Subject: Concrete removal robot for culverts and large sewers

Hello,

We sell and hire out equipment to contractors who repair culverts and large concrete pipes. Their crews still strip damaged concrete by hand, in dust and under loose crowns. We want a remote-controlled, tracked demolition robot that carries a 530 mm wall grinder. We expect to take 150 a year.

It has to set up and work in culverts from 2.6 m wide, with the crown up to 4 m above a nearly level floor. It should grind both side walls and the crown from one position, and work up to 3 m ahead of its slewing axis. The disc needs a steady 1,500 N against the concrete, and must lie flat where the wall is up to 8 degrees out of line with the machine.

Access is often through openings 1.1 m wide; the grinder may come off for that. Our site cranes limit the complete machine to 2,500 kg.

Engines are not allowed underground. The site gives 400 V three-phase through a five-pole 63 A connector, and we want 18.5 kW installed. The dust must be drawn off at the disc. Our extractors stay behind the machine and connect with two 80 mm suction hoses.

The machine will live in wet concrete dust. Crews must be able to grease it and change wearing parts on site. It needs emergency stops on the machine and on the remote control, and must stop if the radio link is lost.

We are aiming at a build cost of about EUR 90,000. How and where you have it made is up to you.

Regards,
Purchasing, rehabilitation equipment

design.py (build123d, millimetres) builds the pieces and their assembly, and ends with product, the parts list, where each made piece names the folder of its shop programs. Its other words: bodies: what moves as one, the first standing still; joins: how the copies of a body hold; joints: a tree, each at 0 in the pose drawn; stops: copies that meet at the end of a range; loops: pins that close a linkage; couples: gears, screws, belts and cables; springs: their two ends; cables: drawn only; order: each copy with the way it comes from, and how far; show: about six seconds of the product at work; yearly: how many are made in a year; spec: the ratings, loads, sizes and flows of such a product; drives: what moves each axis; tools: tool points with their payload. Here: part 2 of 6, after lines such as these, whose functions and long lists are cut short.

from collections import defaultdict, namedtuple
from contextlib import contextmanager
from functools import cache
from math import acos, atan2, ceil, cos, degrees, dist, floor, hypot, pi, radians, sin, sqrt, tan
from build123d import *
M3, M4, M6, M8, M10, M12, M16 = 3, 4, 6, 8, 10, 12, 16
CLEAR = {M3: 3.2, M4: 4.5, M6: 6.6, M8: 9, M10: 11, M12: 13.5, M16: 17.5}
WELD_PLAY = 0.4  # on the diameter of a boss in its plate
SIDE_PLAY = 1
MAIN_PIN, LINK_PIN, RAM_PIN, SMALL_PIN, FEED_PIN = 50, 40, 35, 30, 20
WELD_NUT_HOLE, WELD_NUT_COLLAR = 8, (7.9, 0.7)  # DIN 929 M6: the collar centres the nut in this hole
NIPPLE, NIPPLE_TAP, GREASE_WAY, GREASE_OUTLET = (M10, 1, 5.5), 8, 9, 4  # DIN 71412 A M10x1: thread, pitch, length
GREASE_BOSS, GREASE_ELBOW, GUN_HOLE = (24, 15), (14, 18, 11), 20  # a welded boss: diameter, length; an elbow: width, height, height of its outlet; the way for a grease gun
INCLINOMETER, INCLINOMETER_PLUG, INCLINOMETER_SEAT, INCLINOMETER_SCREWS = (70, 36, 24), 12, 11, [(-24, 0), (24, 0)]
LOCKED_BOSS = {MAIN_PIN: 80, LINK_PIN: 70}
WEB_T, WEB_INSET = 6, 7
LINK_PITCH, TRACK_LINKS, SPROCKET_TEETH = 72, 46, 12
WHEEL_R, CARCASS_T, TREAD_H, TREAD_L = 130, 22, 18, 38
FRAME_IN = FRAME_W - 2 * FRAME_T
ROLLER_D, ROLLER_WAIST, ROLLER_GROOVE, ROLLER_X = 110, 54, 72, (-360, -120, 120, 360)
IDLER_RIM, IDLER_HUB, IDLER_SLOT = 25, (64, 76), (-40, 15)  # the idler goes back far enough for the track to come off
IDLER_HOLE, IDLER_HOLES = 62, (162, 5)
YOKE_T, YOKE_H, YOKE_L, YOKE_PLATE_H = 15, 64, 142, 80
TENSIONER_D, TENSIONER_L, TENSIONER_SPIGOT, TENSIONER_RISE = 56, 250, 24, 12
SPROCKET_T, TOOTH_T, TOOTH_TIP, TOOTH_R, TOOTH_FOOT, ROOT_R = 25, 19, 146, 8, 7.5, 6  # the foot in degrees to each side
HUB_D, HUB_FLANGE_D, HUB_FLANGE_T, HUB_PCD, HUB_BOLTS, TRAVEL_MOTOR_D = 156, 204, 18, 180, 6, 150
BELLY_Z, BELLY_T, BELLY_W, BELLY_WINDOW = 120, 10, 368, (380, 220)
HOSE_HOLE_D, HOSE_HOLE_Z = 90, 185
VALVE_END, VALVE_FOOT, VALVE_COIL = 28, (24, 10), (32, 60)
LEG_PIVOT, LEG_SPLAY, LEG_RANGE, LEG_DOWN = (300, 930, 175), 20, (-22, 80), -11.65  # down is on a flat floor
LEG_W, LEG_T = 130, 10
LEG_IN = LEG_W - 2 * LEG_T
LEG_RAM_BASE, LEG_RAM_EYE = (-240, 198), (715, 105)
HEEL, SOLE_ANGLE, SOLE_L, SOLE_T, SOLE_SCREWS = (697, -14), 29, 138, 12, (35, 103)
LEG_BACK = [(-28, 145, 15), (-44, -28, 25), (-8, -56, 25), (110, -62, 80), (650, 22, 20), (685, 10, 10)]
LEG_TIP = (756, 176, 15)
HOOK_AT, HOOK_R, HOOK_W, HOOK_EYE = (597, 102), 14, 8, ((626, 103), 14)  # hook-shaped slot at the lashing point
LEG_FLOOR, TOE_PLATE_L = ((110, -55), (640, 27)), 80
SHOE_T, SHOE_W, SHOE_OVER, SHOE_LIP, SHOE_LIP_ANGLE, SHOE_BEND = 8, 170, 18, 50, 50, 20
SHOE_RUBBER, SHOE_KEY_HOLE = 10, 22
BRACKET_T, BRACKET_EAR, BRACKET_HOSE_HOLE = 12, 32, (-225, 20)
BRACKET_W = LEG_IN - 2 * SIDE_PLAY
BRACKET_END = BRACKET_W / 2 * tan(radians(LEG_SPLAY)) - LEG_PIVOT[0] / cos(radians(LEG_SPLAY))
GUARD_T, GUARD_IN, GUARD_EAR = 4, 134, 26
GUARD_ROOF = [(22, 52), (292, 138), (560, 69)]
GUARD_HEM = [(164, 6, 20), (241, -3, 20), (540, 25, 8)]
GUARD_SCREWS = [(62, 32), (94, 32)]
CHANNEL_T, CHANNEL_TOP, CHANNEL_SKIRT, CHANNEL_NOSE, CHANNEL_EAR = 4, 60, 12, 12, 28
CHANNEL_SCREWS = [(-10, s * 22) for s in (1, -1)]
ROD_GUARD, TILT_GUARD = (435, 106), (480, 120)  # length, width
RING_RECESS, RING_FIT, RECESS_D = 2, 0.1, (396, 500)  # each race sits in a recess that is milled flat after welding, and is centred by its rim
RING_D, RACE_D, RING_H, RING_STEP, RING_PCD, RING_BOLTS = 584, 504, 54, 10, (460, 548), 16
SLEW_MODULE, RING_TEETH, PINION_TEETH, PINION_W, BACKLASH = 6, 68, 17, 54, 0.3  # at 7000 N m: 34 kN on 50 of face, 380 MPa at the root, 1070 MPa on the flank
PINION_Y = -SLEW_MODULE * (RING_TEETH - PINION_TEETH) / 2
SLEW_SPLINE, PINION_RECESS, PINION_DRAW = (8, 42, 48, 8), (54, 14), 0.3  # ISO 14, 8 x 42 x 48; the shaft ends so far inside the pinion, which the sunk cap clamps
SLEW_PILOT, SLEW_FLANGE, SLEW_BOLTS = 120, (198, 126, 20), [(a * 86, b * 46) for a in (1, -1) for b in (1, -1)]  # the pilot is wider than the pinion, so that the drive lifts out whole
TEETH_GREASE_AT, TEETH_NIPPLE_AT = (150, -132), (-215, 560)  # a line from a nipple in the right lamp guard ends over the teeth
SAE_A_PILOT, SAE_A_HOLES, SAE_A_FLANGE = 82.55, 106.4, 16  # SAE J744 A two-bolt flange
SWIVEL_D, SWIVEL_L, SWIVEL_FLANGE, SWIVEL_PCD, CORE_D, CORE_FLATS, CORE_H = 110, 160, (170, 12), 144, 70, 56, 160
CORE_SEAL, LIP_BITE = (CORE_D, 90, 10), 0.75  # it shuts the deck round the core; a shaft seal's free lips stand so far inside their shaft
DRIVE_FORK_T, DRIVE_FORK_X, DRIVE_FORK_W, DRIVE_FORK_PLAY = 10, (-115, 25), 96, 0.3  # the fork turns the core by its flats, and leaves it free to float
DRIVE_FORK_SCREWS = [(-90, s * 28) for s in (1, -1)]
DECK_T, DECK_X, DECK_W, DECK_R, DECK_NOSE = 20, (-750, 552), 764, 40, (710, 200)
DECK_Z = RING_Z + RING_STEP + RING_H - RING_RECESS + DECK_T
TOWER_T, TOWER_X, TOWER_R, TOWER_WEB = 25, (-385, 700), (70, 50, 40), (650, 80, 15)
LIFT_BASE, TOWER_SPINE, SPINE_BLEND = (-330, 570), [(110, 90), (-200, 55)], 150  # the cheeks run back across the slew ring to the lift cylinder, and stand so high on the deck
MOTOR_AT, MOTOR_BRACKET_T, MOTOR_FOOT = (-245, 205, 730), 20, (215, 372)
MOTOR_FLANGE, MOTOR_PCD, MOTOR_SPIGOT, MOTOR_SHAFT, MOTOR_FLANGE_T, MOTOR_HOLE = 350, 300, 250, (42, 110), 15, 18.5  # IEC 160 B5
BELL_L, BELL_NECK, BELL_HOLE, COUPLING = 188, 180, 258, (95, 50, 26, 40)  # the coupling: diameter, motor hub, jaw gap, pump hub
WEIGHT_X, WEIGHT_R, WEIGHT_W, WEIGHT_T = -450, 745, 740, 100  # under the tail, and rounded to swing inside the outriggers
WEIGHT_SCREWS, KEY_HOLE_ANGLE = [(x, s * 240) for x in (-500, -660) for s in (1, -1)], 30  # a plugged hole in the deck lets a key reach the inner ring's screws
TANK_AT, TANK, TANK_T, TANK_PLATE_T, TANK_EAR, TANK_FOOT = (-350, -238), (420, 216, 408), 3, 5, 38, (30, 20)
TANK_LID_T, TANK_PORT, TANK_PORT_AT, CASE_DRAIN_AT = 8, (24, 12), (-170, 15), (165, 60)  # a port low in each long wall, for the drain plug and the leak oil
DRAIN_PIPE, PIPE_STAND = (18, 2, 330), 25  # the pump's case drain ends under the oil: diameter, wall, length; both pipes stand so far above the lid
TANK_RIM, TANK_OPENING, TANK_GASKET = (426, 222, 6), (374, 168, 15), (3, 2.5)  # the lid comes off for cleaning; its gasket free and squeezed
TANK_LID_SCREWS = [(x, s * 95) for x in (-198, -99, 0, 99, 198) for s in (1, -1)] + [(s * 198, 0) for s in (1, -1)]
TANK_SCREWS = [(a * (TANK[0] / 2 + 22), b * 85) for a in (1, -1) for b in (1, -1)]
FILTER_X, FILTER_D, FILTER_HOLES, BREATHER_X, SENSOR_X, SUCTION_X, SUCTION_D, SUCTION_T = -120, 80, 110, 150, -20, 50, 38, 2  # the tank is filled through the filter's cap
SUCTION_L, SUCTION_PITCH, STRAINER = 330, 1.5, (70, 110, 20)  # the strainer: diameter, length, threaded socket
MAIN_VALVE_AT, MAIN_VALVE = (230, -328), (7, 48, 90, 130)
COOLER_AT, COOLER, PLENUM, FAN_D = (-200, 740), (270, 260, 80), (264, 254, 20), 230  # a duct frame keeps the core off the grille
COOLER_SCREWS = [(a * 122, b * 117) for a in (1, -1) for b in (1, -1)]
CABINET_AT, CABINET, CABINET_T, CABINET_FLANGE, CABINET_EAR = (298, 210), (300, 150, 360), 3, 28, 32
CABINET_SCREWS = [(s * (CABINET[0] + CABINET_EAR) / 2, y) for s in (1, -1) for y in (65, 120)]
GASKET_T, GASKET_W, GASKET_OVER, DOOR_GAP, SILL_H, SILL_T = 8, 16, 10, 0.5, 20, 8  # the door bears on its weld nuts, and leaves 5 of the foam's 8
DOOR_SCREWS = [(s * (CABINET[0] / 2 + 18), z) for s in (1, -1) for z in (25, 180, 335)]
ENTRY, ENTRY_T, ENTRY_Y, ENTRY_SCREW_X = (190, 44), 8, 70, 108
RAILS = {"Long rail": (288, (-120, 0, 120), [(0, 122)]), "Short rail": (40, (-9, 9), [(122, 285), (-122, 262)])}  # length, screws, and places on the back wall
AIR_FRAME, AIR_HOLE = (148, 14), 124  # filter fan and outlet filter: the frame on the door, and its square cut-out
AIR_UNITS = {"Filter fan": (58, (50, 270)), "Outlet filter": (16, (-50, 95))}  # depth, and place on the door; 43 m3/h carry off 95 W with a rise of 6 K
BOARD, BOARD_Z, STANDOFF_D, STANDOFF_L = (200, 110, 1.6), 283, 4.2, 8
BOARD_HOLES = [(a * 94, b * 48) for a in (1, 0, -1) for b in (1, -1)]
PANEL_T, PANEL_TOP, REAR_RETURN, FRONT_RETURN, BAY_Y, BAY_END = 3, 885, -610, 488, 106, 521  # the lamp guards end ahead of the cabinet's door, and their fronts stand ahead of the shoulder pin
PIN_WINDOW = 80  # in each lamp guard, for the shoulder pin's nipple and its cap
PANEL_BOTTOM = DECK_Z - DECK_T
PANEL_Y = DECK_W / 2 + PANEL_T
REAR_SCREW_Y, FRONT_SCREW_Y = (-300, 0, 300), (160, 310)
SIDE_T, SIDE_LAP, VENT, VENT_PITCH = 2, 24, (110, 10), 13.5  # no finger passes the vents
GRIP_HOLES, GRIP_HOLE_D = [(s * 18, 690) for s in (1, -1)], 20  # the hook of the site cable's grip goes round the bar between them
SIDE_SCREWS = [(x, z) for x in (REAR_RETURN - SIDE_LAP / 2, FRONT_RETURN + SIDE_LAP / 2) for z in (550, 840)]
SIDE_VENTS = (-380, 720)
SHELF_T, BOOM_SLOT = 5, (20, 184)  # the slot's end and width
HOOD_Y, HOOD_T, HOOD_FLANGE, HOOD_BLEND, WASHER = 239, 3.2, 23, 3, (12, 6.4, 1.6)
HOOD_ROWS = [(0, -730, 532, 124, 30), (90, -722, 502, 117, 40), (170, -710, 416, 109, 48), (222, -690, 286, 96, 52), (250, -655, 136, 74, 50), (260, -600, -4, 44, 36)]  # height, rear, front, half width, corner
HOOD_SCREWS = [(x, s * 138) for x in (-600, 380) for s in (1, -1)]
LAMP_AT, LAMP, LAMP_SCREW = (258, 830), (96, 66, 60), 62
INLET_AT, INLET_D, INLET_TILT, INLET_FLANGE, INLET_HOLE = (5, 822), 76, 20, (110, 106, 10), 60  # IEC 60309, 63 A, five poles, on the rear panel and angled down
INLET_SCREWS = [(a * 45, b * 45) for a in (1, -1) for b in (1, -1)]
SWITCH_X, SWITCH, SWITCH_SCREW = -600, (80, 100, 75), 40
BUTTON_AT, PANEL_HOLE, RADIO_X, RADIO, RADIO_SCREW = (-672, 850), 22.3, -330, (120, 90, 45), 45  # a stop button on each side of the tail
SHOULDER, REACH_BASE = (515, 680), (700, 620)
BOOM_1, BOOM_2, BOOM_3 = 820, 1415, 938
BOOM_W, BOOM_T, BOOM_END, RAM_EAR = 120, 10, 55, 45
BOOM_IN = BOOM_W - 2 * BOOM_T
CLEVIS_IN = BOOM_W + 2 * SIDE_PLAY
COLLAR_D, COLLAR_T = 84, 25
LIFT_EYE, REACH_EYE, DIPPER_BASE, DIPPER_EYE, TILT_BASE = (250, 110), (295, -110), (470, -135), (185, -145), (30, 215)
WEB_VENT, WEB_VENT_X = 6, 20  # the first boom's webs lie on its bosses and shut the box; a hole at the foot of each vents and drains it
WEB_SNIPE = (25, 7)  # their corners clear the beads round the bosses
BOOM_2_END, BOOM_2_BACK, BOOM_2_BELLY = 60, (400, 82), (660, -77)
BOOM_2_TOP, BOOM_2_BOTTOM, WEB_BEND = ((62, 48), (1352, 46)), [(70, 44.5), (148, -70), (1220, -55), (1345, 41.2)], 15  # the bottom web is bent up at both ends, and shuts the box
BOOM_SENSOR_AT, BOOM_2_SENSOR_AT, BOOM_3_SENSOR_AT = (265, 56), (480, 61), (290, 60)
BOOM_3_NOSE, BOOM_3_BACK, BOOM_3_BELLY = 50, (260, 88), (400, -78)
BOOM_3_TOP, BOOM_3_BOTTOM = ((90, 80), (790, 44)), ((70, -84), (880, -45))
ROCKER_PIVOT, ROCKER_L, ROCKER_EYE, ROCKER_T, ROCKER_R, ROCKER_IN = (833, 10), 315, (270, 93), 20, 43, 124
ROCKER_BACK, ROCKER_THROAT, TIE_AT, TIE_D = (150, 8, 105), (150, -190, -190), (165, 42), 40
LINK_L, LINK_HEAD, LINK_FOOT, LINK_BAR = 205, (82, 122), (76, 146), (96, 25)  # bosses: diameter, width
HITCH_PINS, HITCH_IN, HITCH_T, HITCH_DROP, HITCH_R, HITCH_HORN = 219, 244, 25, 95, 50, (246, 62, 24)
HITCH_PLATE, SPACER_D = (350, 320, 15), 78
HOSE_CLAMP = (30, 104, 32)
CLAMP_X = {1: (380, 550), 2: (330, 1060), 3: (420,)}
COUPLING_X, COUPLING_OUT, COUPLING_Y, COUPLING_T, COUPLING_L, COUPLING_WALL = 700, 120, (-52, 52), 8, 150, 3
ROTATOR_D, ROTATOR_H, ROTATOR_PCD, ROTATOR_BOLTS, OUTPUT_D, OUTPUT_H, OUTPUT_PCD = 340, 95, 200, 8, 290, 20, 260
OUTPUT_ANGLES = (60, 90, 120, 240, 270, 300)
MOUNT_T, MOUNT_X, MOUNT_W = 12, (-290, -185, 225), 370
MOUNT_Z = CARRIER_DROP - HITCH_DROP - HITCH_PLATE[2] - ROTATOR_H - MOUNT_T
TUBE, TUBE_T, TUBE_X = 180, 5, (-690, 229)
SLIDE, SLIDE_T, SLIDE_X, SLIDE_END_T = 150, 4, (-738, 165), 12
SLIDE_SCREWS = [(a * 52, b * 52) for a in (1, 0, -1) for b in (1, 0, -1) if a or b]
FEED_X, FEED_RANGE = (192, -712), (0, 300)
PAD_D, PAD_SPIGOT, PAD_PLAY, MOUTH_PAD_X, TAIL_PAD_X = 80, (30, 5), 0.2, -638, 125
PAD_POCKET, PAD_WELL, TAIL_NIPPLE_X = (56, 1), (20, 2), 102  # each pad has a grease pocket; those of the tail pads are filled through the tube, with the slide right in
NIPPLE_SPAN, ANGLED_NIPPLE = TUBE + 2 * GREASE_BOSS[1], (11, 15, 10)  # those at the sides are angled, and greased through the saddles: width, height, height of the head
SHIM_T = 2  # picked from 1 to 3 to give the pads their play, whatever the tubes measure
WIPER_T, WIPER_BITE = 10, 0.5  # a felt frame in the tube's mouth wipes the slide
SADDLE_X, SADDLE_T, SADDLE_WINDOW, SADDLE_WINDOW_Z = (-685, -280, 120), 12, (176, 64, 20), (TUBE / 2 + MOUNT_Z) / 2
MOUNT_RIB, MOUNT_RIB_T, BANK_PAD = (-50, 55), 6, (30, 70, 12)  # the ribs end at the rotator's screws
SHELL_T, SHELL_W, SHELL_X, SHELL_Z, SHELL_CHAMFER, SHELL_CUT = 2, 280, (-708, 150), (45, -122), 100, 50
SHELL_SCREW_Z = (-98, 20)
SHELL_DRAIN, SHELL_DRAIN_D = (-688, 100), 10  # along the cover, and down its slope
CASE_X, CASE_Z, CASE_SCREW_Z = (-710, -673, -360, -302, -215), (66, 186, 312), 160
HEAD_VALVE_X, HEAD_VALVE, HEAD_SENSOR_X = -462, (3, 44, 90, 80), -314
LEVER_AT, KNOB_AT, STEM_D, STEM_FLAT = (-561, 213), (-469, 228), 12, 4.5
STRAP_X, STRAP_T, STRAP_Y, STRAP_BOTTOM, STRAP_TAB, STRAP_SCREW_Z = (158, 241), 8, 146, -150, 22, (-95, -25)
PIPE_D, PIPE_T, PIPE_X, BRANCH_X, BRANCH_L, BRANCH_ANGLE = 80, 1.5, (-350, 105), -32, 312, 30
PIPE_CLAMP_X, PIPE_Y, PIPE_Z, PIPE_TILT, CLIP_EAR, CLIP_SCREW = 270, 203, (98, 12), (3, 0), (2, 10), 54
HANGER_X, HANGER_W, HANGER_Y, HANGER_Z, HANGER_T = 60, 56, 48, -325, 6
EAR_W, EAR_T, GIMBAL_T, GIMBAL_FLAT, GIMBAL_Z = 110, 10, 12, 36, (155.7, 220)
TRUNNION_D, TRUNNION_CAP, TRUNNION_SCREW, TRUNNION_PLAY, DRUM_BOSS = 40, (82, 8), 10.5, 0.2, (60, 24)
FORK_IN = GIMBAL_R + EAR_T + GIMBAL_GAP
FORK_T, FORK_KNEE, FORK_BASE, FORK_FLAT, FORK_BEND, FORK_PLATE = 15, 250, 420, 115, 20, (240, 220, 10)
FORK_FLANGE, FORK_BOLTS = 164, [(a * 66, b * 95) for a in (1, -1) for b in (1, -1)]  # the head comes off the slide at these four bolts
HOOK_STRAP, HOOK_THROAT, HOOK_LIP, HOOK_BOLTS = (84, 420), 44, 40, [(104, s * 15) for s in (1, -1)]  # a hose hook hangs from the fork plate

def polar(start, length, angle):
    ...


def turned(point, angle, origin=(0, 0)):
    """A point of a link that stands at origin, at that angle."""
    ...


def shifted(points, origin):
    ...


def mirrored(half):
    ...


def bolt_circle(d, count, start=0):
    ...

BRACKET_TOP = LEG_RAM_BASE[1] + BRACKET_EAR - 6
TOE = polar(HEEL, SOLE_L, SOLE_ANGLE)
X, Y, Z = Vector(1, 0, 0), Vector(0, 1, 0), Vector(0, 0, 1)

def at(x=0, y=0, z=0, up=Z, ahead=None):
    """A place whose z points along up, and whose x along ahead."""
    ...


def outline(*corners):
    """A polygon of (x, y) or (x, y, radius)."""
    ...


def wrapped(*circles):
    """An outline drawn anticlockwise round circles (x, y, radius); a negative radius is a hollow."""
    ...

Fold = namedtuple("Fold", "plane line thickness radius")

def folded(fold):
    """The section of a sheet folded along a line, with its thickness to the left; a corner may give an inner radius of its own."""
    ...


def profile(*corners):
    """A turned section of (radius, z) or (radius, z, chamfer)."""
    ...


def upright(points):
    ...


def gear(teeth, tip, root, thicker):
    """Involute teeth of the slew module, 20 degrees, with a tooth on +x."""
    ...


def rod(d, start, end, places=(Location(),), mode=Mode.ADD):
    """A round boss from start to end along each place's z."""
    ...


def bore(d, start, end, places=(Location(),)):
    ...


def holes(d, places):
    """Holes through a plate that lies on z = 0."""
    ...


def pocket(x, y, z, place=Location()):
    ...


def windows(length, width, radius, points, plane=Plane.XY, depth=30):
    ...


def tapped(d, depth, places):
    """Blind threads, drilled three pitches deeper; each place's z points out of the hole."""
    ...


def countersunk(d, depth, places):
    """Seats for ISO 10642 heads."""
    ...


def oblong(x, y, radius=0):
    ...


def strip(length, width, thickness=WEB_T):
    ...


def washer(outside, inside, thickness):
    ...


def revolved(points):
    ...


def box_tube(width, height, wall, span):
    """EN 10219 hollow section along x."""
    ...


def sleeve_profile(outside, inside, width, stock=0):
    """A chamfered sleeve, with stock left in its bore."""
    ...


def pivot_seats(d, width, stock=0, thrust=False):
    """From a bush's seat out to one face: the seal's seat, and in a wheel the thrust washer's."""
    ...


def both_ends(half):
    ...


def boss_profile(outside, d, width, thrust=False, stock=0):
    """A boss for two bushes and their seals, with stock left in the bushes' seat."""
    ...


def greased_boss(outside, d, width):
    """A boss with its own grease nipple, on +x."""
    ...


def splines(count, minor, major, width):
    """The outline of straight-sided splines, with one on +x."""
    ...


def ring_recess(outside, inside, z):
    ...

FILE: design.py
def make_yoke_arm():
    with BuildPart() as arm:
        extrude(wrapped((0, 0, YOKE_H / 2), (-YOKE_L, YOKE_H / 2, 0), (-YOKE_L, TENSIONER_RISE - YOKE_PLATE_H / 2 + 4, 0)), YOKE_T)
        holes(SMALL_PIN, [(0, 0)])
    return arm.part


ROLLER_W = FRAME_IN - 2 * SIDE_PLAY
ROLLER_TREAD = (ROLLER_D / 2, ROLLER_W / 2, 2)
IDLER_BOSS = IDLER_HUB[0], SMALL_PIN, IDLER_HUB[1], True


def make_track_roller():
    return revolved(both_ends([*pivot_seats(SMALL_PIN, ROLLER_W, thrust=True), ROLLER_TREAD, (ROLLER_D / 2, ROLLER_GROOVE / 2), (ROLLER_WAIST / 2, ROLLER_GROOVE / 2)]))


def make_idler():
    with BuildPart() as wheel:
        rod(2 * WHEEL_R, 0, IDLER_RIM)
        holes(IDLER_HUB[0] + WELD_PLAY, [(0, 0)])
        holes(IDLER_HOLE, bolt_circle(*IDLER_HOLES))
    return wheel.part


def make_idler_hub():
    return revolved(boss_profile(*IDLER_BOSS))


def make_sprocket():
    tooth = [(*polar((0, 0), WHEEL_R + ROOT_R, -TOOTH_FOOT), -ROOT_R), (TOOTH_TIP - TOOTH_R, 0, TOOTH_R), (*polar((0, 0), WHEEL_R + ROOT_R, TOOTH_FOOT), -ROOT_R), (0, 0, WHEEL_R)]
    flank = washer(2 * TOOTH_TIP + 2, 2 * WHEEL_R - 0.1, (SPROCKET_T - TOOTH_T) / 2)
    with BuildPart() as wheel:
        extrude(wrapped(*[(*turned((x, y), 360 * k / SPROCKET_TEETH), r) for k in range(SPROCKET_TEETH) for x, y, r in tooth]), SPROCKET_T)
        with Locations((0, 0, 0), (0, 0, (SPROCKET_T + TOOTH_T) / 2)):
            add(flank, mode=Mode.SUBTRACT)
        holes(HUB_D + WELD_PLAY, [(0, 0)])
        holes(CLEAR[M10], bolt_circle(HUB_PCD, HUB_BOLTS))
    return wheel.part


# ======== Outriggers
def make_bracket_plate():
    drop, (x, y) = LEG_PIVOT[2] - BELLY_Z, LEG_RAM_BASE
    with BuildPart() as plate:
        extrude(wrapped((BRACKET_END, -drop, 0), (0, 0, drop), (x, y, BRACKET_EAR), (BRACKET_END, BRACKET_TOP, 0)), BRACKET_T)
        holes(LOCKED_BOSS[LINK_PIN] + WELD_PLAY, [(0, 0)])
        holes(SMALL_PIN, [LEG_RAM_BASE])
        holes(HOSE_HOLE_D, [BRACKET_HOSE_HOLE])
    return plate.part


LEG_BOSS = LOCKED_BOSS[LINK_PIN], LINK_PIN, BRACKET_W


def make_leg_boss():
    return revolved(boss_profile(*LEG_BOSS))


def make_leg_side():
    with BuildPart() as plate:
        extrude(outline(*LEG_BACK, HEEL, TOE, LEG_TIP), LEG_T)
        holes(LINK_PIN, [(0, 0)])
        holes(SMALL_PIN, [LEG_RAM_EYE])
        (x, y), eye, half = HOOK_AT, HOOK_EYE[0], HOOK_W / 2
        extrude(wrapped((*eye, half), (x, y, HOOK_R + half), (x, y - HOOK_R, half), (x, y, half - HOOK_R)), LEG_T, mode=Mode.SUBTRACT)
        holes(HOOK_EYE[1], [eye])
    return plate.part


def make_leg_floor():
    return strip(dist(*LEG_FLOOR), LEG_IN)


def make_toe_plate():
    return strip(TOE_PLATE_L, LEG_IN)


def make_sole():
    with BuildPart() as plate:
        extrude(oblong((0, SOLE_L), LEG_IN), SOLE_T)
        holes(M8, [(x, 0) for x in SOLE_SCREWS])
    return plate.part


SHOE_HEEL, SHOE_TOE = (-SHOE_OVER, -SHOE_T), (SOLE_L + SHOE_OVER, -SHOE_T)
SHOE_FOLD = Fold(Plane.XZ, [polar(SHOE_HEEL, SHOE_LIP, 180 - SHOE_LIP_ANGLE), SHOE_HEEL, SHOE_TOE, polar(SHOE_TOE, SHOE_LIP, SHOE_LIP_ANGLE)], SHOE_T, SHOE_BEND)


def make_foot_pad():
    with BuildPart() as pad:
        extrude(folded(SHOE_FOLD), SHOE_W / 2, both=True)
        countersunk(M8, SHOE_T, [at(x, 0, -SHOE_T, -Z) for x in SOLE_SCREWS])
    return pad.part


RUBBER_FOLD = Fold(Plane.XZ, SHOE_FOLD.line[::-1], SHOE_RUBBER, SHOE_BEND + SHOE_T)


def make_foot_rubber():
    with BuildPart() as rubber:
        extrude(folded(RUBBER_FOLD), SHOE_W / 2, both=True)
        bore(SHOE_KEY_HOLE, -SHOE_T - SHOE_RUBBER, 0, [(x, 0) for x in SOLE_SCREWS])
    return rubber.part


def make_guard_side():
    with BuildPart() as plate:
        extrude(outline((-GUARD_EAR, GUARD_EAR + 8, GUARD_EAR - 2), (-GUARD_EAR, -GUARD_EAR - 6, GUARD_EAR - 2), *GUARD_HEM, *GUARD_ROOF[::-1]), GUARD_T)
        holes(SMALL_PIN + WELD_PLAY, [(0, 0)])
        holes(CLEAR[M8], GUARD_SCREWS)
    return plate.part


ROOF_FOLD = Fold(Plane.XY, GUARD_ROOF[::-1], GUARD_T, 12)


def make_guard_roof():
    with BuildPart() as roof:
        extrude(folded(ROOF_FOLD), GUARD_IN / 2, both=True)
    return roof.part


def channel_fold(width):
    return Fold(Plane.YZ, [(-CHANNEL_EAR, -width / 2), (CHANNEL_TOP, -width / 2), (CHANNEL_TOP, width / 2), (-CHANNEL_EAR, width / 2)], CHANNEL_T, 5)


def rod_channel(length, width):
    """A channel that rides on a rod's eye and slides over the barrel."""
    shoulder = CHANNEL_TOP - 25
    with BuildPart() as channel:
        extrude(folded(channel_fold(width)), length, both=True)
        extrude(outline((-length, -CHANNEL_SKIRT, 8), (-2 * CHANNEL_EAR, -CHANNEL_SKIRT, 20), (-20, 1 - CHANNEL_EAR, 20), (CHANNEL_EAR, 1 - CHANNEL_EAR, 26), (CHANNEL_EAR, 16, 12), (CHANNEL_NOSE, shoulder, 8),
                        (CHANNEL_NOSE, CHANNEL_TOP + 1), (-length, CHANNEL_TOP + 1)), width, both=True, mode=Mode.INTERSECT)
        bore(SMALL_PIN + 2, -width, width)
        bore(CLEAR[M8], -CHANNEL_T, 0, [at(x, CHANNEL_TOP, z, Y) for x, z in CHANNEL_SCREWS])
    return channel.part


def make_rod_guard():
    return rod_channel(*ROD_GUARD)


# ======== Turret
def valve_feet(valve):
    return [(s * (valve[0] * valve[1] / 2 + VALVE_END + VALVE_FOOT[0] / 2), 0) for s in (1, -1)]


SAE_A_BOLTS, KEY_HOLE = bolt_circle(SAE_A_HOLES, 2), polar((0, 0), RING_PCD[0] / 2, KEY_HOLE_ANGLE)


def make_deck():
    rear, front = DECK_X
    half = [(rear, DECK_W / 2, DECK_R + 1), (front, DECK_W / 2, DECK_R + 1), (front, DECK_NOSE[1] / 2, 4), (DECK_NOSE[0], DECK_NOSE[1] / 2, 12)]
    with BuildPart() as plate:
        extrude(outline(*[(x, -y, r) for x, y, r in half], *half[::-1]), DECK_T)
        ring_recess(RING_D, RECESS_D[1], 0)
        holes(CORE_SEAL[1], [(0, 0)])
        holes(NIPPLE[0], [TEETH_GREASE_AT])
        holes(CLEAR[M12], bolt_circle(RING_PCD[1], RING_BOLTS))
        holes(SLEW_PILOT, [(0, PINION_Y)])
        holes(M12, shifted(SLEW_BOLTS, (0, PINION_Y)))
        holes(M16, [*WEIGHT_SCREWS, KEY_HOLE])
        holes(M10, DRIVE_FORK_SCREWS + shifted(valve_feet(MAIN_VALVE), MAIN_VALVE_AT) + shifted(TANK_SCREWS, TANK_AT))
        holes(M8, shifted(CABINET_SCREWS, CABINET_AT))
        tapped(M8, 16, [at(rear, y, DECK_T / 2, -X) for y in REAR_SCREW_Y] + [at(front, s * y, DECK_T / 2, X) for y in FRONT_SCREW_Y for s in (1, -1)])
    return plate.part


def make_tower_cheek():
    spine = [(x, DECK_Z + height + SPINE_BLEND, -SPINE_BLEND) for x, height in TOWER_SPINE]
    with BuildPart() as plate:
        extrude(wrapped((TOWER_X[0], DECK_Z, 0), (TOWER_X[1], DECK_Z, 0), (*REACH_BASE, TOWER_R[1]), (*SHOULDER, TOWER_R[0]), *spine, (*LIFT_BASE, TOWER_R[2])), TOWER_T)
        holes(COLLAR_D + WELD_PLAY, [SHOULDER])
        holes(RAM_PIN, [REACH_BASE, LIFT_BASE])
    return plate.part


def make_tower_web():
    return strip(TOWER_WEB[1], CLEVIS_IN, TOWER_WEB[2])


def make_motor_bracket():
    _, y, z = MOTOR_AT
    with BuildPart() as plate:
        extrude(wrapped((MOTOR_FOOT[0] - y, DECK_Z - z, 0), (MOTOR_FOOT[1] - y, DECK_Z - z, 0), (0, 0, MOTOR_FLANGE / 2)), MOTOR_BRACKET_T)
        holes(BELL_HOLE, [(0, 0)])
        holes(CLEAR[M16], bolt_circle(MOTOR_PCD, 4, 45))
    return plate.part


PINION_TIP = SLEW_MODULE * (PINION_TEETH + 2) / 2
PINION_HUB = PINION_W - PINION_RECESS[1]


def pinion_profile(stock=0):
    hole, recess = SLEW_SPLINE[1] / 2 - stock, PINION_RECESS[0] / 2
    return profile((hole, -PINION_HUB, 0.5 + stock), (recess, -PINION_HUB), (recess, -PINION_W, 0.5), (PINION_TIP, -PINION_W, 2), (PINION_TIP, 0, 1), (hole, 0, 1 + stock))


def make_slew_pinion():
    with BuildPart() as pinion:
        revolve(upright(pinion_profile()), Axis.Z)
        extrude(gear(PINION_TEETH, PINION_TIP + 0.2, PINION_TIP - 2.25 * SLEW_MODULE, -BACKLASH), PINION_W, both=True, mode=Mode.INTERSECT)
        extrude(outline(*splines(*SLEW_SPLINE)), -PINION_W, mode=Mode.SUBTRACT)
    return pinion.part


def make_drive_fork():
    (rear, tip), side, jaw = DRIVE_FORK_X, DRIVE_FORK_W / 2, CORE_FLATS / 2 + DRIVE_FORK_PLAY
    with BuildPart() as fork:
        extrude(outline((rear, -side, 10), (tip, -side, 6), (tip, -jaw, 3), (-CORE_D / 2 - 5, -jaw, 5), (-CORE_D / 2 - 5, jaw, 5), (tip, jaw, 3), (tip, side, 6), (rear, side, 10)), DRIVE_FORK_T)
        holes(CLEAR[M10], DRIVE_FORK_SCREWS)
    return fork.part


def make_grease_boss():
    return washer(GREASE_BOSS[0], NIPPLE[0], GREASE_BOSS[1])


def make_counterweight():
    with BuildPart() as weight:
        extrude(oblong((-WEIGHT_R - 1, WEIGHT_X), WEIGHT_W, 25), WEIGHT_T)
        rod(2 * WEIGHT_R, 0, WEIGHT_T, mode=Mode.INTERSECT)
        holes(CLEAR[M16], WEIGHT_SCREWS)
    return weight.part


TANK_FOOT_PROFILE = sleeve_profile(TANK_FOOT[0], CLEAR[M10], TANK_FOOT[1])


def make_tank_foot():
    return revolved(TANK_FOOT_PROFILE)


def make_tank_bottom():
    with BuildPart() as plate:
        extrude(oblong(TANK[0] + 2 * TANK_EAR, TANK[1] + 10, 12), TANK_PLATE_T)
        holes(CLEAR[M10], TANK_SCREWS)
    return plate.part


TANK_FOLD = Fold(Plane.XY, [(TANK_T - TANK[0] / 2, -TANK[1] / 2), (TANK[0] / 2, -TANK[1] / 2), (TANK[0] / 2, TANK[1] / 2)], TANK_T, 5)


def make_tank_wall():
    with BuildPart() as wall:
        extrude(folded(TANK_FOLD), TANK[2])
        bore(CLEAR[M12], 0, TANK_T, [at(TANK_PORT_AT[0], -TANK[1] / 2, TANK_PORT_AT[1], Y)])
    return wall.part


def make_tank_port():
    return washer(TANK_PORT[0], M12, TANK_PORT[1])


def tank_frame(thickness, hole):
    with BuildPart() as frame:
        extrude(oblong(*TANK_RIM[:2], 6), thickness)
        windows(*TANK_OPENING, [(0, 0)])
        holes(hole, TANK_LID_SCREWS)
    return frame.part


def make_tank_rim():
    return tank_frame(TANK_RIM[2], M6)


def make_tank_gasket():
    return tank_frame(TANK_GASKET[0], CLEAR[M6])


def make_tank_lid():
    with BuildPart() as lid:
        extrude(oblong(*TANK_RIM[:2], 6), TANK_LID_T)
        holes(CLEAR[M6], TANK_LID_SCREWS)
        holes(FILTER_D + 1, [(FILTER_X, 0)])
        holes(M8, shifted(bolt_circle(FILTER_HOLES, 2), (FILTER_X, 0)))
        holes(M12, [(BREATHER_X, 0), (SENSOR_X, 0)])
        holes(DRAIN_PIPE[0] + WELD_PLAY, [CASE_DRAIN_AT])
        holes(SUCTION_D + WELD_PLAY, [(SUCTION_X, 0)])
    return lid.part


def make_suction_pipe():
    return washer(SUCTION_D, SUCTION_D - 2 * SUCTION_T, SUCTION_L)


def make_drain_pipe():
    d, wall, length = DRAIN_PIPE
    return washer(d, d - 2 * wall, length)


CABINET_FOLD = Fold(Plane.XY, mirrored([(-CABINET[0] / 2 - CABINET_FLANGE, CABINET[1] - CABINET_T), (-CABINET[0] / 2, CABINET[1] - CABINET_T), (-CABINET[0] / 2, 0)]), CABINET_T, 3)
RAIL_SCREWS = [(x + step, z) for _, steps, places in RAILS.values() for x, z in places for step in steps]


def make_cabinet_shell():
    with BuildPart() as shell:
        extrude(folded(CABINET_FOLD), CABINET[2])
        bore(WELD_NUT_HOLE, -CABINET_T, 0, [at(a, CABINET[1], z, Y) for a, z in DOOR_SCREWS])
        bore(WELD_NUT_HOLE, 0, CABINET_T, [at(a, 0, z, Y) for a, z in RAIL_SCREWS])
        bore(STANDOFF_D, 0, CABINET_T, [at(a, 0, BOARD_Z + z, Y) for a, z in BOARD_HOLES])
    return shell.part


def make_cabinet_floor():
    with BuildPart() as plate:
        extrude(oblong(CABINET[0] + 2 * CABINET_EAR, (-5, CABINET[1]), 5), CABINET_T)
        holes(CLEAR[M8], CABINET_SCREWS)
    return plate.part


def make_cabinet_roof():
    with BuildPart() as plate:
        extrude(oblong(CABINET[0] + 10, (-5, CABINET[1]), 5), CABINET_T)
        windows(*ENTRY, 4, [(0, ENTRY_Y)])
        holes(WELD_NUT_HOLE, [(s * ENTRY_SCREW_X, ENTRY_Y) for s in (1, -1)])
    return plate.part


def make_cabinet_sill():
    return strip(SILL_H, CABINET[0] - 2 * CABINET_T, SILL_T)  # below and above the opening, flush with the flanges, and butting on the walls behind their bends

DOOR_SPAN, GASKET_SPAN = (DOOR_GAP - CABINET_T, CABINET[2] + CABINET_T), (2, CABINET[2] - 2)


def make_door_gasket():
    width = CABINET[0] + 2 * GASKET_OVER
    with BuildPart() as gasket:
        extrude(oblong(width, GASKET_SPAN, 3), GASKET_T)
        windows(width - 2 * GASKET_W, GASKET_SPAN[1] - GASKET_SPAN[0] - 2 * GASKET_W, 5, [(0, sum(GASKET_SPAN) / 2)])
    return gasket.part


def make_cabinet_door():
    with BuildPart() as door:
        extrude(oblong(CABINET[0] + 2 * CABINET_FLANGE, DOOR_SPAN, 8), CABINET_T)
        holes(CLEAR[M6], DOOR_SCREWS)
        windows(AIR_HOLE, AIR_HOLE, 2, [place for _, place in AIR_UNITS.values()])
    return door.part


def make_controller_board():
    with BuildPart() as board:
        extrude(oblong(*BOARD[:2]), BOARD[2])
        holes(CLEAR[M3], BOARD_HOLES)
    return board.part


def vents(centre, columns, rows, plane=Plane.XY):
    windows(*VENT, None, [(centre[0] + (c - (columns - 1) / 2) * (VENT[0] + 12), centre[1] + (r - (rows - 1) / 2) * VENT_PITCH) for c in range(columns) for r in range(rows)], plane, 6)


PANEL_X = DECK_X[0] - PANEL_T, DECK_X[1] + PANEL_T
REAR_FOLD = Fold(Plane.XY.offset(PANEL_BOTTOM), [(REAR_RETURN, PANEL_Y), (PANEL_X[0], PANEL_Y), (PANEL_X[0], -PANEL_Y), (REAR_RETURN, -PANEL_Y)], PANEL_T, DECK_R)


def make_rear_panel():
    rear = PANEL_X[0]
    with BuildPart() as panel:
        extrude(folded(REAR_FOLD), PANEL_TOP - PANEL_BOTTOM)
        for y in (COOLER_AT[0], -COOLER_AT[0]):
            vents((y, COOLER_AT[1]), 2, 16, Plane.YZ.offset(rear))
        bore(INLET_HOLE, 0, PANEL_T, [at(rear, *INLET_AT, X)])
        bore(WELD_NUT_HOLE, 0, PANEL_T, [at(rear, y, z, X) for y, z in shifted(INLET_SCREWS, INLET_AT)])
        bore(PANEL_HOLE, -PANEL_Y, PANEL_Y, [at(BUTTON_AT[0], 0, BUTTON_AT[1], Y)])
        bore(GRIP_HOLE_D, 0, PANEL_T, [at(rear, y, z, X) for y, z in GRIP_HOLES])
        bore(CLEAR[M6], 0, PANEL_T, [at(rear, y, z, X) for y, z in shifted(COOLER_SCREWS, COOLER_AT)])
        bore(CLEAR[M8], 0, PANEL_T, [at(rear, y, DECK_Z - DECK_T / 2, X) for y in REAR_SCREW_Y])
        bore(WELD_NUT_HOLE, -PANEL_Y, PANEL_Y, [at(x, 0, z, Y) for x, z in SIDE_SCREWS[:2]])
    return panel.part


def lamp_guard_fold(side):
    line = [(BAY_END, side * BAY_Y), (PANEL_X[1], side * BAY_Y, 6), (PANEL_X[1], side * PANEL_Y), (FRONT_RETURN, side * PANEL_Y)]
    return Fold(Plane.XY.offset(PANEL_BOTTOM), line[::side], PANEL_T, DECK_R)


def lamp_guard(side):
    front = PANEL_X[1]
    with BuildPart() as guard:
        extrude(folded(lamp_guard_fold(side)), PANEL_TOP - PANEL_BOTTOM)
        pocket((BAY_END, front), 2 * BAY_Y + 60, (PANEL_BOTTOM, DECK_Z))
        pocket((BAY_END, front), 2 * (BAY_Y + PIN_WINDOW / 2), PIN_WINDOW, Pos(0, 0, SHOULDER[1]))
        windows(2 * (BAY_Y + PIN_WINDOW), PIN_WINDOW, 15, [(0, SHOULDER[1])], Plane.YZ.offset(front), 6)
        windows(LAMP[0] + 1, LAMP[1] + 1, 8, [(side * LAMP_AT[0], LAMP_AT[1])], Plane.YZ.offset(front), 6)
        bore(CLEAR[M6], -PANEL_T, 0, [at(front, side * LAMP_AT[0] + s * LAMP_SCREW, LAMP_AT[1], X) for s in (1, -1)])
        bore(CLEAR[M8], -PANEL_T, 0, [at(front, side * y, DECK_Z - DECK_T / 2, X) for y in FRONT_SCREW_Y])
        bore(WELD_NUT_HOLE, -PANEL_T, 0, [at(x, side * PANEL_Y, z, Y * side) for x, z in SIDE_SCREWS[2:]])
        if side < 0:
            bore(GREASE_BOSS[0] + WELD_PLAY, -PANEL_T, 0, [at(front, *TEETH_NIPPLE_AT, X)])
    return guard.part


def make_left_lamp_guard():
    return lamp_guard(1)


def make_right_lamp_guard():
    return lamp_guard(-1)


SHELF_SCREWS = [p for s in (1, -1) for p in ((RADIO_X + s * RADIO_SCREW, 0), (SWITCH_X, s * SWITCH_SCREW))]


def make_hood_frame():
    (rear, front), slot = PANEL_X, BOOM_SLOT[1] / 2
    half = [(rear, PANEL_Y, DECK_R + PANEL_T), (front, PANEL_Y, DECK_R + PANEL_T), (front, slot, 10), (BOOM_SLOT[0], slot, 30)]
    _, back, nose, wide, corner = HOOD_ROWS[0]
    with BuildPart() as frame:
        extrude(outline(*[(x, -y, r) for x, y, r in half], *half[::-1]), SHELF_T)
        windows(nose - back - 2 * HOOD_T, 2 * (wide - HOOD_T), corner, [((back + nose) / 2, s * HOOD_Y) for s in (1, -1)])
        holes(WELD_NUT_HOLE, [p for s in (1, -1) for p in shifted(HOOD_SCREWS, (0, s * HOOD_Y))])
        holes(PANEL_HOLE, [(SWITCH_X, 0), (RADIO_X, 0)])
        holes(CLEAR[M6], SHELF_SCREWS)
    return frame.part


@cache
def hood_body(wall=0):
    """The hood's outer shape, or the room that a wall leaves in it."""
    sections = []
    for k, (z, rear, front, half, corner) in enumerate(HOOD_ROWS):
        below, above = HOOD_ROWS[max(k - 1, 0)], HOOD_ROWS[min(k + 1, len(HOOD_ROWS) - 1)]
        slopes = [atan2(above[0] - below[0], abs(above[i] - below[i])) for i in (1, 2, 3)]
        drop = 0 if k == 0 else wall if above[0] == z else wall * cos(slopes[2])
        back, nose, side = [(wall - drop * cos(s)) / sin(s) for s in slopes]
        sections.append(Plane.XY.offset(z - drop) * oblong((rear + back, front - nose), 2 * (half - side), corner - side))
    with BuildPart() as body:
        loft(sections)
    return body.part


def make_hood():
    _, rear, front, half, corner = HOOD_ROWS[0]
    with BuildPart() as hood:
        extrude(oblong((rear - HOOD_FLANGE, front + HOOD_FLANGE), 2 * (half + HOOD_FLANGE), DECK_R + PANEL_T), HOOD_T)
        add(hood_body())
        fillet(hood.faces().filter_by(Plane.XY).sort_by(Axis.Z)[1].inner_wires()[0].edges(), HOOD_BLEND)
        add(hood_body(HOOD_T), mode=Mode.SUBTRACT)
        bore(CLEAR[M6], 0, HOOD_T, HOOD_SCREWS)
    return hood.part


def make_side_panel():
    with BuildPart() as panel:
        extrude(oblong((REAR_RETURN - SIDE_LAP, FRONT_RETURN + SIDE_LAP), (PANEL_BOTTOM + 8, PANEL_TOP + SHELF_T), 14), SIDE_T)
        vents(SIDE_VENTS, 3, 11)
        for _, (x, z) in AIR_UNITS.values():
            vents((CABINET_AT[0] - x, DECK_Z + CABINET_T + z), 1, 9)
        holes(CLEAR[M6], SIDE_SCREWS)
    return panel.part


# ======== Arm
BOOM_BOSS = LOCKED_BOSS[MAIN_PIN], MAIN_PIN, BOOM_W
NOSE_BOSS = LOCKED_BOSS[LINK_PIN] - 6, LINK_PIN, BOOM_W


def make_boom_boss():
    return revolved(boss_profile(*BOOM_BOSS))


def make_nose_boss():
    return greased_boss(*NOSE_BOSS)


def make_first_boom_side():
    with BuildPart() as plate:
        extrude(wrapped((0, 0, BOOM_END), (BOOM_1, 0, BOOM_END), (*LIFT_EYE, RAM_EAR)), BOOM_T)
        holes(LOCKED_BOSS[MAIN_PIN] + WELD_PLAY, [(0, 0), (BOOM_1, 0)])
        holes(RAM_PIN, [LIFT_EYE])
        holes(M8, [(x, 0) for x in CLAMP_X[1]])
        holes(M6, shifted(INCLINOMETER_SCREWS, BOOM_SENSOR_AT))
    return plate.part


def make_first_boom_web():
    (along, across), half = WEB_SNIPE, BOOM_IN / 2
    edge = [(0, half - across), (along, half), (BOOM_1 - along, half), (BOOM_1, half - across)]
    with BuildPart() as web:
        extrude(outline(*[(x, -y) for x, y in edge], *edge[::-1]), WEB_T)
        holes(WEB_VENT, [(WEB_VENT_X, 0)])
    return web.part


def make_second_boom_side():
    sweep_r = 200
    with BuildPart() as plate:
        extrude(wrapped((0, 0, BOOM_2_END), (*REACH_EYE, RAM_EAR), (*DIPPER_BASE, RAM_EAR), (BOOM_2_BELLY[0] + 60, BOOM_2_BELLY[1] - sweep_r, -sweep_r), (BOOM_2, 0, BOOM_2_END),
                        (BOOM_2_BACK[0], BOOM_2_BACK[1] - sweep_r, sweep_r)), BOOM_T)
        holes(COLLAR_D + WELD_PLAY, [(0, 0), (BOOM_2, 0)])
        holes(RAM_PIN, [REACH_EYE, DIPPER_BASE])
        holes(M8, [(x, 0) for x in CLAMP_X[2]])
        holes(M6, shifted(INCLINOMETER_SCREWS, BOOM_2_SENSOR_AT))
    return plate.part


def make_second_boom_top():
    return strip(dist(*BOOM_2_TOP), CLEVIS_IN)


BOOM_2_FOLD = Fold(Plane.XY, BOOM_2_BOTTOM, WEB_T, WEB_BEND)


def make_second_boom_bottom():
    with BuildPart() as web:
        extrude(folded(BOOM_2_FOLD), CLEVIS_IN / 2, both=True)
    return web.part


def make_pin_collar():
    return revolved(sleeve_profile(COLLAR_D, MAIN_PIN, COLLAR_T))


def make_coupling_bracket():
    foot = BOOM_2_END + 10
    with BuildPart() as plate:
        extrude(wrapped((0, -foot, 0), *[(COUPLING_OUT, y, PIPE_D / 2 + 12) for y in COUPLING_Y], (0, foot, 0)), COUPLING_T)
        holes(PIPE_D + WELD_PLAY, [(COUPLING_OUT, y) for y in COUPLING_Y])
        windows(2 * HOSE_CLAMP[2] + 6, HOSE_CLAMP[1], 8, [(0, 0)])
    return plate.part


def make_coupling_stub():
    return washer(PIPE_D, PIPE_D - 2 * COUPLING_WALL, COUPLING_L)


def make_third_boom_side():
    sweep_r = 150
    with BuildPart() as plate:
        extrude(wrapped((0, 0, BOOM_END), (*DIPPER_EYE, RAM_EAR), (BOOM_3_BELLY[0], BOOM_3_BELLY[1] - sweep_r, -sweep_r), (BOOM_3, 0, BOOM_3_NOSE),
                        (BOOM_3_BACK[0], BOOM_3_BACK[1] + sweep_r, -sweep_r), (*TILT_BASE, RAM_EAR - 5)), BOOM_T)
        holes(LOCKED_BOSS[MAIN_PIN] + WELD_PLAY, [(0, 0)])
        holes(NOSE_BOSS[0] + WELD_PLAY, [ROCKER_PIVOT, (BOOM_3, 0)])
        holes(RAM_PIN, [DIPPER_EYE])
        holes(SMALL_PIN, [TILT_BASE])
        holes(M8, [(x, 0) for x in CLAMP_X[3]])
        holes(M6, shifted(INCLINOMETER_SCREWS, BOOM_3_SENSOR_AT))
    return plate.part


def make_third_boom_top():
    return strip(dist(*BOOM_3_TOP), BOOM_IN)


def make_third_boom_bottom():
    return strip(dist(*BOOM_3_BOTTOM), BOOM_IN)


def make_tilt_guard():
    return rod_channel(*TILT_GUARD)


def make_rocker():
    with BuildPart() as rocker:
        extrude(wrapped((0, 0, ROCKER_R), ROCKER_THROAT, (ROCKER_L, 0, ROCKER_R), (*ROCKER_EYE, ROCKER_R - 10), ROCKER_BACK), ROCKER_T)
        holes(LINK_PIN, [(0, 0), (ROCKER_L, 0)])
        holes(SMALL_PIN, [ROCKER_EYE])
    return rocker.part


def make_rocker_tie():
    with BuildPart() as tie:
        rod(TIE_D, -ROCKER_IN / 2, ROCKER_IN / 2)
    return tie.part


LINK_HEAD_BOSS, LINK_FOOT_BOSS = [(d, LINK_PIN, w) for d, w in (LINK_HEAD, LINK_FOOT)]
LINK_SPACER_W, NOSE_SPACER_W = [(HITCH_IN - w) / 2 - SIDE_PLAY / 2 for w in (LINK_FOOT[1], BOOM_W)]
LINK_SPACER_PROFILE, NOSE_SPACER_PROFILE = [sleeve_profile(SPACER_D, LINK_PIN + 0.2, w) for w in (LINK_SPACER_W, NOSE_SPACER_W)]


def make_link_head():
    return greased_boss(*LINK_HEAD_BOSS)


def make_link_foot():
    return greased_boss(*LINK_FOOT_BOSS)


def make_link_cheek():
    with BuildPart() as plate:
        extrude(oblong((0, LINK_L), 2 * LINK_BAR[1]), BOOM_T)
        holes(LINK_HEAD[0] + WELD_PLAY, [(0, 0)])
        holes(LINK_FOOT[0] + WELD_PLAY, [(LINK_L, 0)])
    return plate.part


LINK_FACE_X = sqrt((LINK_HEAD[0] / 2) ** 2 - LINK_BAR[1] ** 2) + 0.2, LINK_L - sqrt((LINK_FOOT[0] / 2) ** 2 - LINK_BAR[1] ** 2) - 0.2


def make_link_face():
    return strip(LINK_FACE_X[1] - LINK_FACE_X[0], LINK_BAR[0])


def make_link_spacer():
    return revolved(LINK_SPACER_PROFILE)


def make_nose_spacer():
    return revolved(NOSE_SPACER_PROFILE)


def make_hitch_cheek():
    with BuildPart() as plate:
        extrude(wrapped((-HITCH_R, -HITCH_DROP, 0), (HITCH_PINS + HITCH_R, -HITCH_DROP, 0), HITCH_HORN, (HITCH_PINS / 2, HITCH_R + 90, -100), (0, 0, HITCH_R)), HITCH_T)
        holes(LINK_PIN, [(0, 0), (HITCH_PINS, 0)])
    return plate.part


ROTATOR_SCREWS = bolt_circle(ROTATOR_PCD, ROTATOR_BOLTS, 180 / ROTATOR_BOLTS)
OUTPUT_SCREWS = [polar((0, 0), OUTPUT_PCD / 2, a) for a in OUTPUT_ANGLES]


def make_hitch_plate():
    with BuildPart() as plate:
        extrude(oblong(HITCH_PLATE[1], HITCH_PLATE[0], 14), HITCH_PLATE[2])
        holes(CLEAR[M12], ROTATOR_SCREWS)
        holes(ROTATOR_PCD / 2 + WELD_PLAY, [(0, 0)])
    return plate.part


# ======== Carrier
def pad_places(x, across):
    return [Rot(90 * k, 0, 0) * Pos(x, 0, across / 2) for k in range(4)]


HEAD_SENSOR = Pos(HEAD_SENSOR_X, 0, TUBE / 2) * Rot(0, 0, 90)


def make_carrier_tube():
    with BuildPart() as tube:
        box_tube(TUBE, TUBE, TUBE_T, TUBE_X)
        bore(PAD_SPIGOT[0], -TUBE_T, 0, pad_places(MOUTH_PAD_X, TUBE))
        bore(GREASE_OUTLET, -TUBE_T, 0, pad_places(TAIL_NIPPLE_X, TUBE))
        bore(M6, -TUBE_T, 0, [HEAD_SENSOR * Pos(*p) for p in INCLINOMETER_SCREWS])
        bore(FEED_PIN, -TUBE, TUBE, [(FEED_X[0], 0)])
    return tube.part


def make_bank_pad():
    with BuildPart() as seat:
        extrude(oblong(*BANK_PAD[:2], 4), BANK_PAD[2])
        holes(M10, [(0, 0)])
    return seat.part


def make_mount_rib():
    with BuildPart() as rib:
        extrude(oblong((SADDLE_X[1] + SADDLE_T, MOUNT_RIB[0]), (MOUNT_RIB[1], MOUNT_Z), 5), MOUNT_RIB_T)
    return rib.part


def make_slide_tube():
    with BuildPart() as tube:
        box_tube(SLIDE, SLIDE, SLIDE_T, SLIDE_X)
        bore(PAD_SPIGOT[0], -SLIDE_T, 0, pad_places(TAIL_PAD_X, SLIDE))
        bore(FEED_PIN, -SLIDE, SLIDE, [(FEED_X[1], 0)])
    return tube.part


def make_slide_end():
    with BuildPart() as plate:
        extrude(oblong(SLIDE - 2, SLIDE - 2, 2 * SLIDE_T), SLIDE_END_T)
        holes(M8, SLIDE_SCREWS)
    return plate.part


PAD_T = (TUBE - SLIDE) / 2 - TUBE_T - SHIM_T - PAD_PLAY
PAD_PROFILE = profile((0, -PAD_SPIGOT[1]), (PAD_SPIGOT[0] / 2 + 0.04, -PAD_SPIGOT[1], 0.5), (PAD_SPIGOT[0] / 2 + 0.04, 0), (PAD_D / 2, 0), (PAD_D / 2, PAD_T, 1.5),
                      (PAD_POCKET[0] / 2, PAD_T, 0.5), (PAD_POCKET[0] / 2, PAD_T - PAD_POCKET[1]), (PAD_WELL[0] / 2, PAD_T - PAD_POCKET[1]), (PAD_WELL[0] / 2, PAD_T - PAD_WELL[1]), (0, PAD_T - PAD_WELL[1]))


def make_slide_pad():
    return revolved(PAD_PROFILE)


PAD_NECK = SHIM_T + TUBE_T + GREASE_BOSS[1]
MOUTH_PAD_PROFILE = [(0, -PAD_NECK), (GREASE_BOSS[0] / 2, -PAD_NECK), (GREASE_BOSS[0] / 2, -PAD_SPIGOT[1]), *PAD_PROFILE[1:]]


def make_mouth_pad():
    with BuildPart() as pad:
        revolve(upright(MOUTH_PAD_PROFILE), Axis.Z)
        bore(NIPPLE[0], -PAD_NECK, PAD_T)
    return pad.part


def make_pad_shim():
    return washer(PAD_D, PAD_SPIGOT[0] + WELD_PLAY, SHIM_T)


def make_slide_wiper():
    inside, slide = TUBE - 2 * TUBE_T, SLIDE - 2 * WIPER_BITE
    with BuildPart() as wiper:
        extrude(oblong(inside, inside, TUBE_T), WIPER_T)
        windows(slide, slide, 2 * SLIDE_T - WIPER_BITE, [(0, 0)])
    return wiper.part


def make_saddle():
    half = SHELL_W / 2 - SHELL_T
    with BuildPart() as plate:
        extrude(oblong(2 * half, (SHELL_Z[1] + 4, MOUNT_Z), 6), SADDLE_T)
        windows(TUBE + WELD_PLAY, TUBE + WELD_PLAY, 2 * TUBE_T, [(0, 0)])
        windows(*SADDLE_WINDOW, [(0, SADDLE_WINDOW_Z)])
        holes(GUN_HOLE, bolt_circle(NIPPLE_SPAN + 2 * ANGLED_NIPPLE[2], 2))
        tapped(M6, 12, [at(s * half, z, SADDLE_T / 2, X * s) for s in (1, -1) for z in (*SHELL_SCREW_Z, CASE_SCREW_Z)])
    return plate.part


def make_mount_plate():
    tail, left, right = MOUNT_X
    half = [(tail, TUBE / 2 + 30, 10), (left, TUBE / 2 + 30, 10), (left, MOUNT_W / 2, 10), (right, MOUNT_W / 2, 10)]
    with BuildPart() as plate:
        extrude(outline(*[(x, -y, r) for x, y, r in half], *half[::-1]), MOUNT_T)
        holes(CLEAR[M12], OUTPUT_SCREWS)
        holes(ROTATOR_PCD + WELD_PLAY, [(0, 0)])
        holes(2 * FEED_PIN, [(FEED_X[0], 0)])
    return plate.part


SHELL_FOLD = Fold(Plane.YZ.offset(SHELL_X[0]), mirrored([(-SHELL_W / 2, SHELL_Z[0]), (-SHELL_W / 2, SHELL_Z[1]), (SHELL_CHAMFER - SHELL_W / 2, SHELL_Z[1] - SHELL_CHAMFER)]), SHELL_T, 3)


def make_carrier_cover():
    keel, (half, knee) = SHELL_FOLD.line[3:5]
    slope = SHELL_CHAMFER * sqrt(2)
    with BuildPart() as cover:
        extrude(folded(SHELL_FOLD), SHELL_X[1] - SHELL_X[0])
        for s in (1, -1):
            flank = Plane((0, s * half, knee), X, Vector(0, s, -1))
            extrude(flank * outline((SHELL_X[1], s * 12), (SHELL_CUT, s * (slope - 12)), (SHELL_CUT, s * slope), (SHELL_X[1], s * slope)), 5, both=True, mode=Mode.SUBTRACT)
            bore(SHELL_DRAIN_D, -5, 5, [flank.location * Pos(SHELL_DRAIN[0], s * SHELL_DRAIN[1])])
        pocket((SHELL_CUT, SHELL_X[1]), 2 * keel[0] + 10, (keel[1], keel[1] + 10))
        bore(CLEAR[M6], -half, half, [at(x + SADDLE_T / 2, 0, z, Y) for x in SADDLE_X for z in SHELL_SCREW_Z])
        bore(GUN_HOLE, keel[1], 0, [(MOUTH_PAD_X, 0)])
    return cover.part


CASE_FOLD = Fold(Plane.YZ.offset(CASE_X[0]), [(SHELL_W / 2, TUBE / 2), (SHELL_W / 2, CASE_Z[2]), (-SHELL_W / 2, CASE_Z[2]), (-SHELL_W / 2, CASE_Z[0])], SHELL_T, 3)


def make_valve_housing():
    (step, left, crest, foot, tail), (low, waist, top), half = CASE_X, CASE_Z, SHELL_W / 2
    with BuildPart() as housing:
        extrude(folded(CASE_FOLD), tail - step)
        extrude(Plane.XZ * outline((step, low), (tail, low), (tail, waist + 26, 5), (foot, waist, 5), (crest, top - 12), (crest, top), (left, top), (left, waist, 2), (step, waist, 5)), half, both=True, mode=Mode.INTERSECT)
        bore(CLEAR[M6], -half, half, [at(x + SADDLE_T / 2, 0, CASE_SCREW_Z, Y) for x in SADDLE_X[:2]])
        bore(PANEL_HOLE, -half, 0, [at(x, 0, z, Y) for x, z in (LEVER_AT, KNOB_AT)])
        bore(GUN_HOLE, waist, top, [(MOUTH_PAD_X, 0)])
    return housing.part


def make_housing_end():
    with BuildPart() as plate:
        extrude(oblong(SHELL_W - 2 * SHELL_T, (MOUNT_Z + 1, CASE_Z[2] - SHELL_T), 3), SHELL_T)
    return plate.part


STRAP_FOLD = Fold(Plane.YZ.offset(STRAP_X[0]), [(-STRAP_Y, PIPE_Z[0] + STRAP_TAB), (-STRAP_Y, STRAP_BOTTOM), (STRAP_Y, STRAP_BOTTOM), (STRAP_Y, PIPE_Z[1] + STRAP_TAB)], STRAP_T, 12)


def make_pipe_bracket():
    with BuildPart() as strap:
        extrude(folded(STRAP_FOLD), PIPE_CLAMP_X + 18 - STRAP_X[0])
        for s, z in zip((-1, 1), PIPE_Z):
            pocket((STRAP_X[1], PIPE_CLAMP_X + 20), (0, s * STRAP_Y), (STRAP_BOTTOM, z - STRAP_TAB))
            bore(CLEAR[M10], -STRAP_T, 0, [at(PIPE_CLAMP_X, s * STRAP_Y, z, Y * s)])
        bore(CLEAR[M6], -STRAP_Y, STRAP_Y, [at(TUBE_X[1] - SADDLE_T, 0, z, Y) for z in STRAP_SCREW_Z])
    return strap.part


def make_tail_frame():
    half = STRAP_Y - STRAP_T
    with BuildPart() as plate:
        extrude(outline((-half, -TUBE / 2 - 20, 5), (half, -TUBE / 2 - 20, 5), (half, 0, 20), (TUBE / 2 + 16, TUBE / 2 + 16, 16), (-TUBE / 2 - 16, TUBE / 2 + 16, 16), (-half, 0, 20)), SADDLE_T)
        windows(TUBE + WELD_PLAY, TUBE + WELD_PLAY, 2 * TUBE_T, [(0, 0)])
        tapped(M6, 12, [at(s * half, z, SADDLE_T / 2, X * s) for s in (1, -1) for z in STRAP_SCREW_Z])
    return plate.part


HANGER_FOLD = Fold(Plane.YZ, [(-HANGER_Y, HANGER_Z + 45), (-HANGER_Y, HANGER_Z), (HANGER_Y, HANGER_Z), (HANGER_Y, -TUBE / 2)], HANGER_T, 9)


def make_hose_hanger():
    with BuildPart() as hanger:
        extrude(folded(HANGER_FOLD), HANGER_W)
    return hanger.part


# ======== Gimbal
FORK_OUT = FORK_IN + FORK_T
FORK_FOLD = Fold(Plane.XZ, mirrored([(FORK_OUT, 0), (FORK_OUT, FORK_KNEE), (FORK_FLAT, FORK_BASE)]), FORK_T, FORK_BEND)


def make_gimbal_fork():
    with BuildPart() as fork:
        extrude(folded(FORK_FOLD), EAR_W / 2, both=True)
        rod(EAR_W, FORK_IN, FORK_OUT, [at(up=X), at(up=-X)])
        bore(TRUNNION_D, -FORK_OUT, FORK_OUT, [at(up=X)])
        extrude(Plane.XY.offset(FORK_BASE) * oblong(FORK_FLANGE, FORK_PLATE[1], 15), -FORK_T)
        bore(CLEAR[M10], 0, FORK_BASE, FORK_BOLTS)
    return fork.part


def make_fork_plate():
    with BuildPart() as plate:
        extrude(oblong(*FORK_PLATE[:2], 15), FORK_PLATE[2])
        holes(CLEAR[M10], FORK_BOLTS)
        countersunk(M8, FORK_PLATE[2], [at(x, y, 0, -Z) for x, y in SLIDE_SCREWS])
        holes(M8, HOOK_BOLTS)
    return plate.part


HOOK_FOLD = Fold(Plane.XZ, [(HOOK_STRAP[0], 0), (HOOK_STRAP[1], 0), (HOOK_STRAP[1], HOOK_THROAT + 2 * HANGER_T), (HOOK_STRAP[1] - HOOK_LIP, HOOK_THROAT + 2 * HANGER_T)], HANGER_T, 10)


def make_hose_hook():
    with BuildPart() as hook:
        extrude(folded(HOOK_FOLD), HANGER_W / 2, both=True)
        holes(CLEAR[M8], HOOK_BOLTS)
    return hook.part
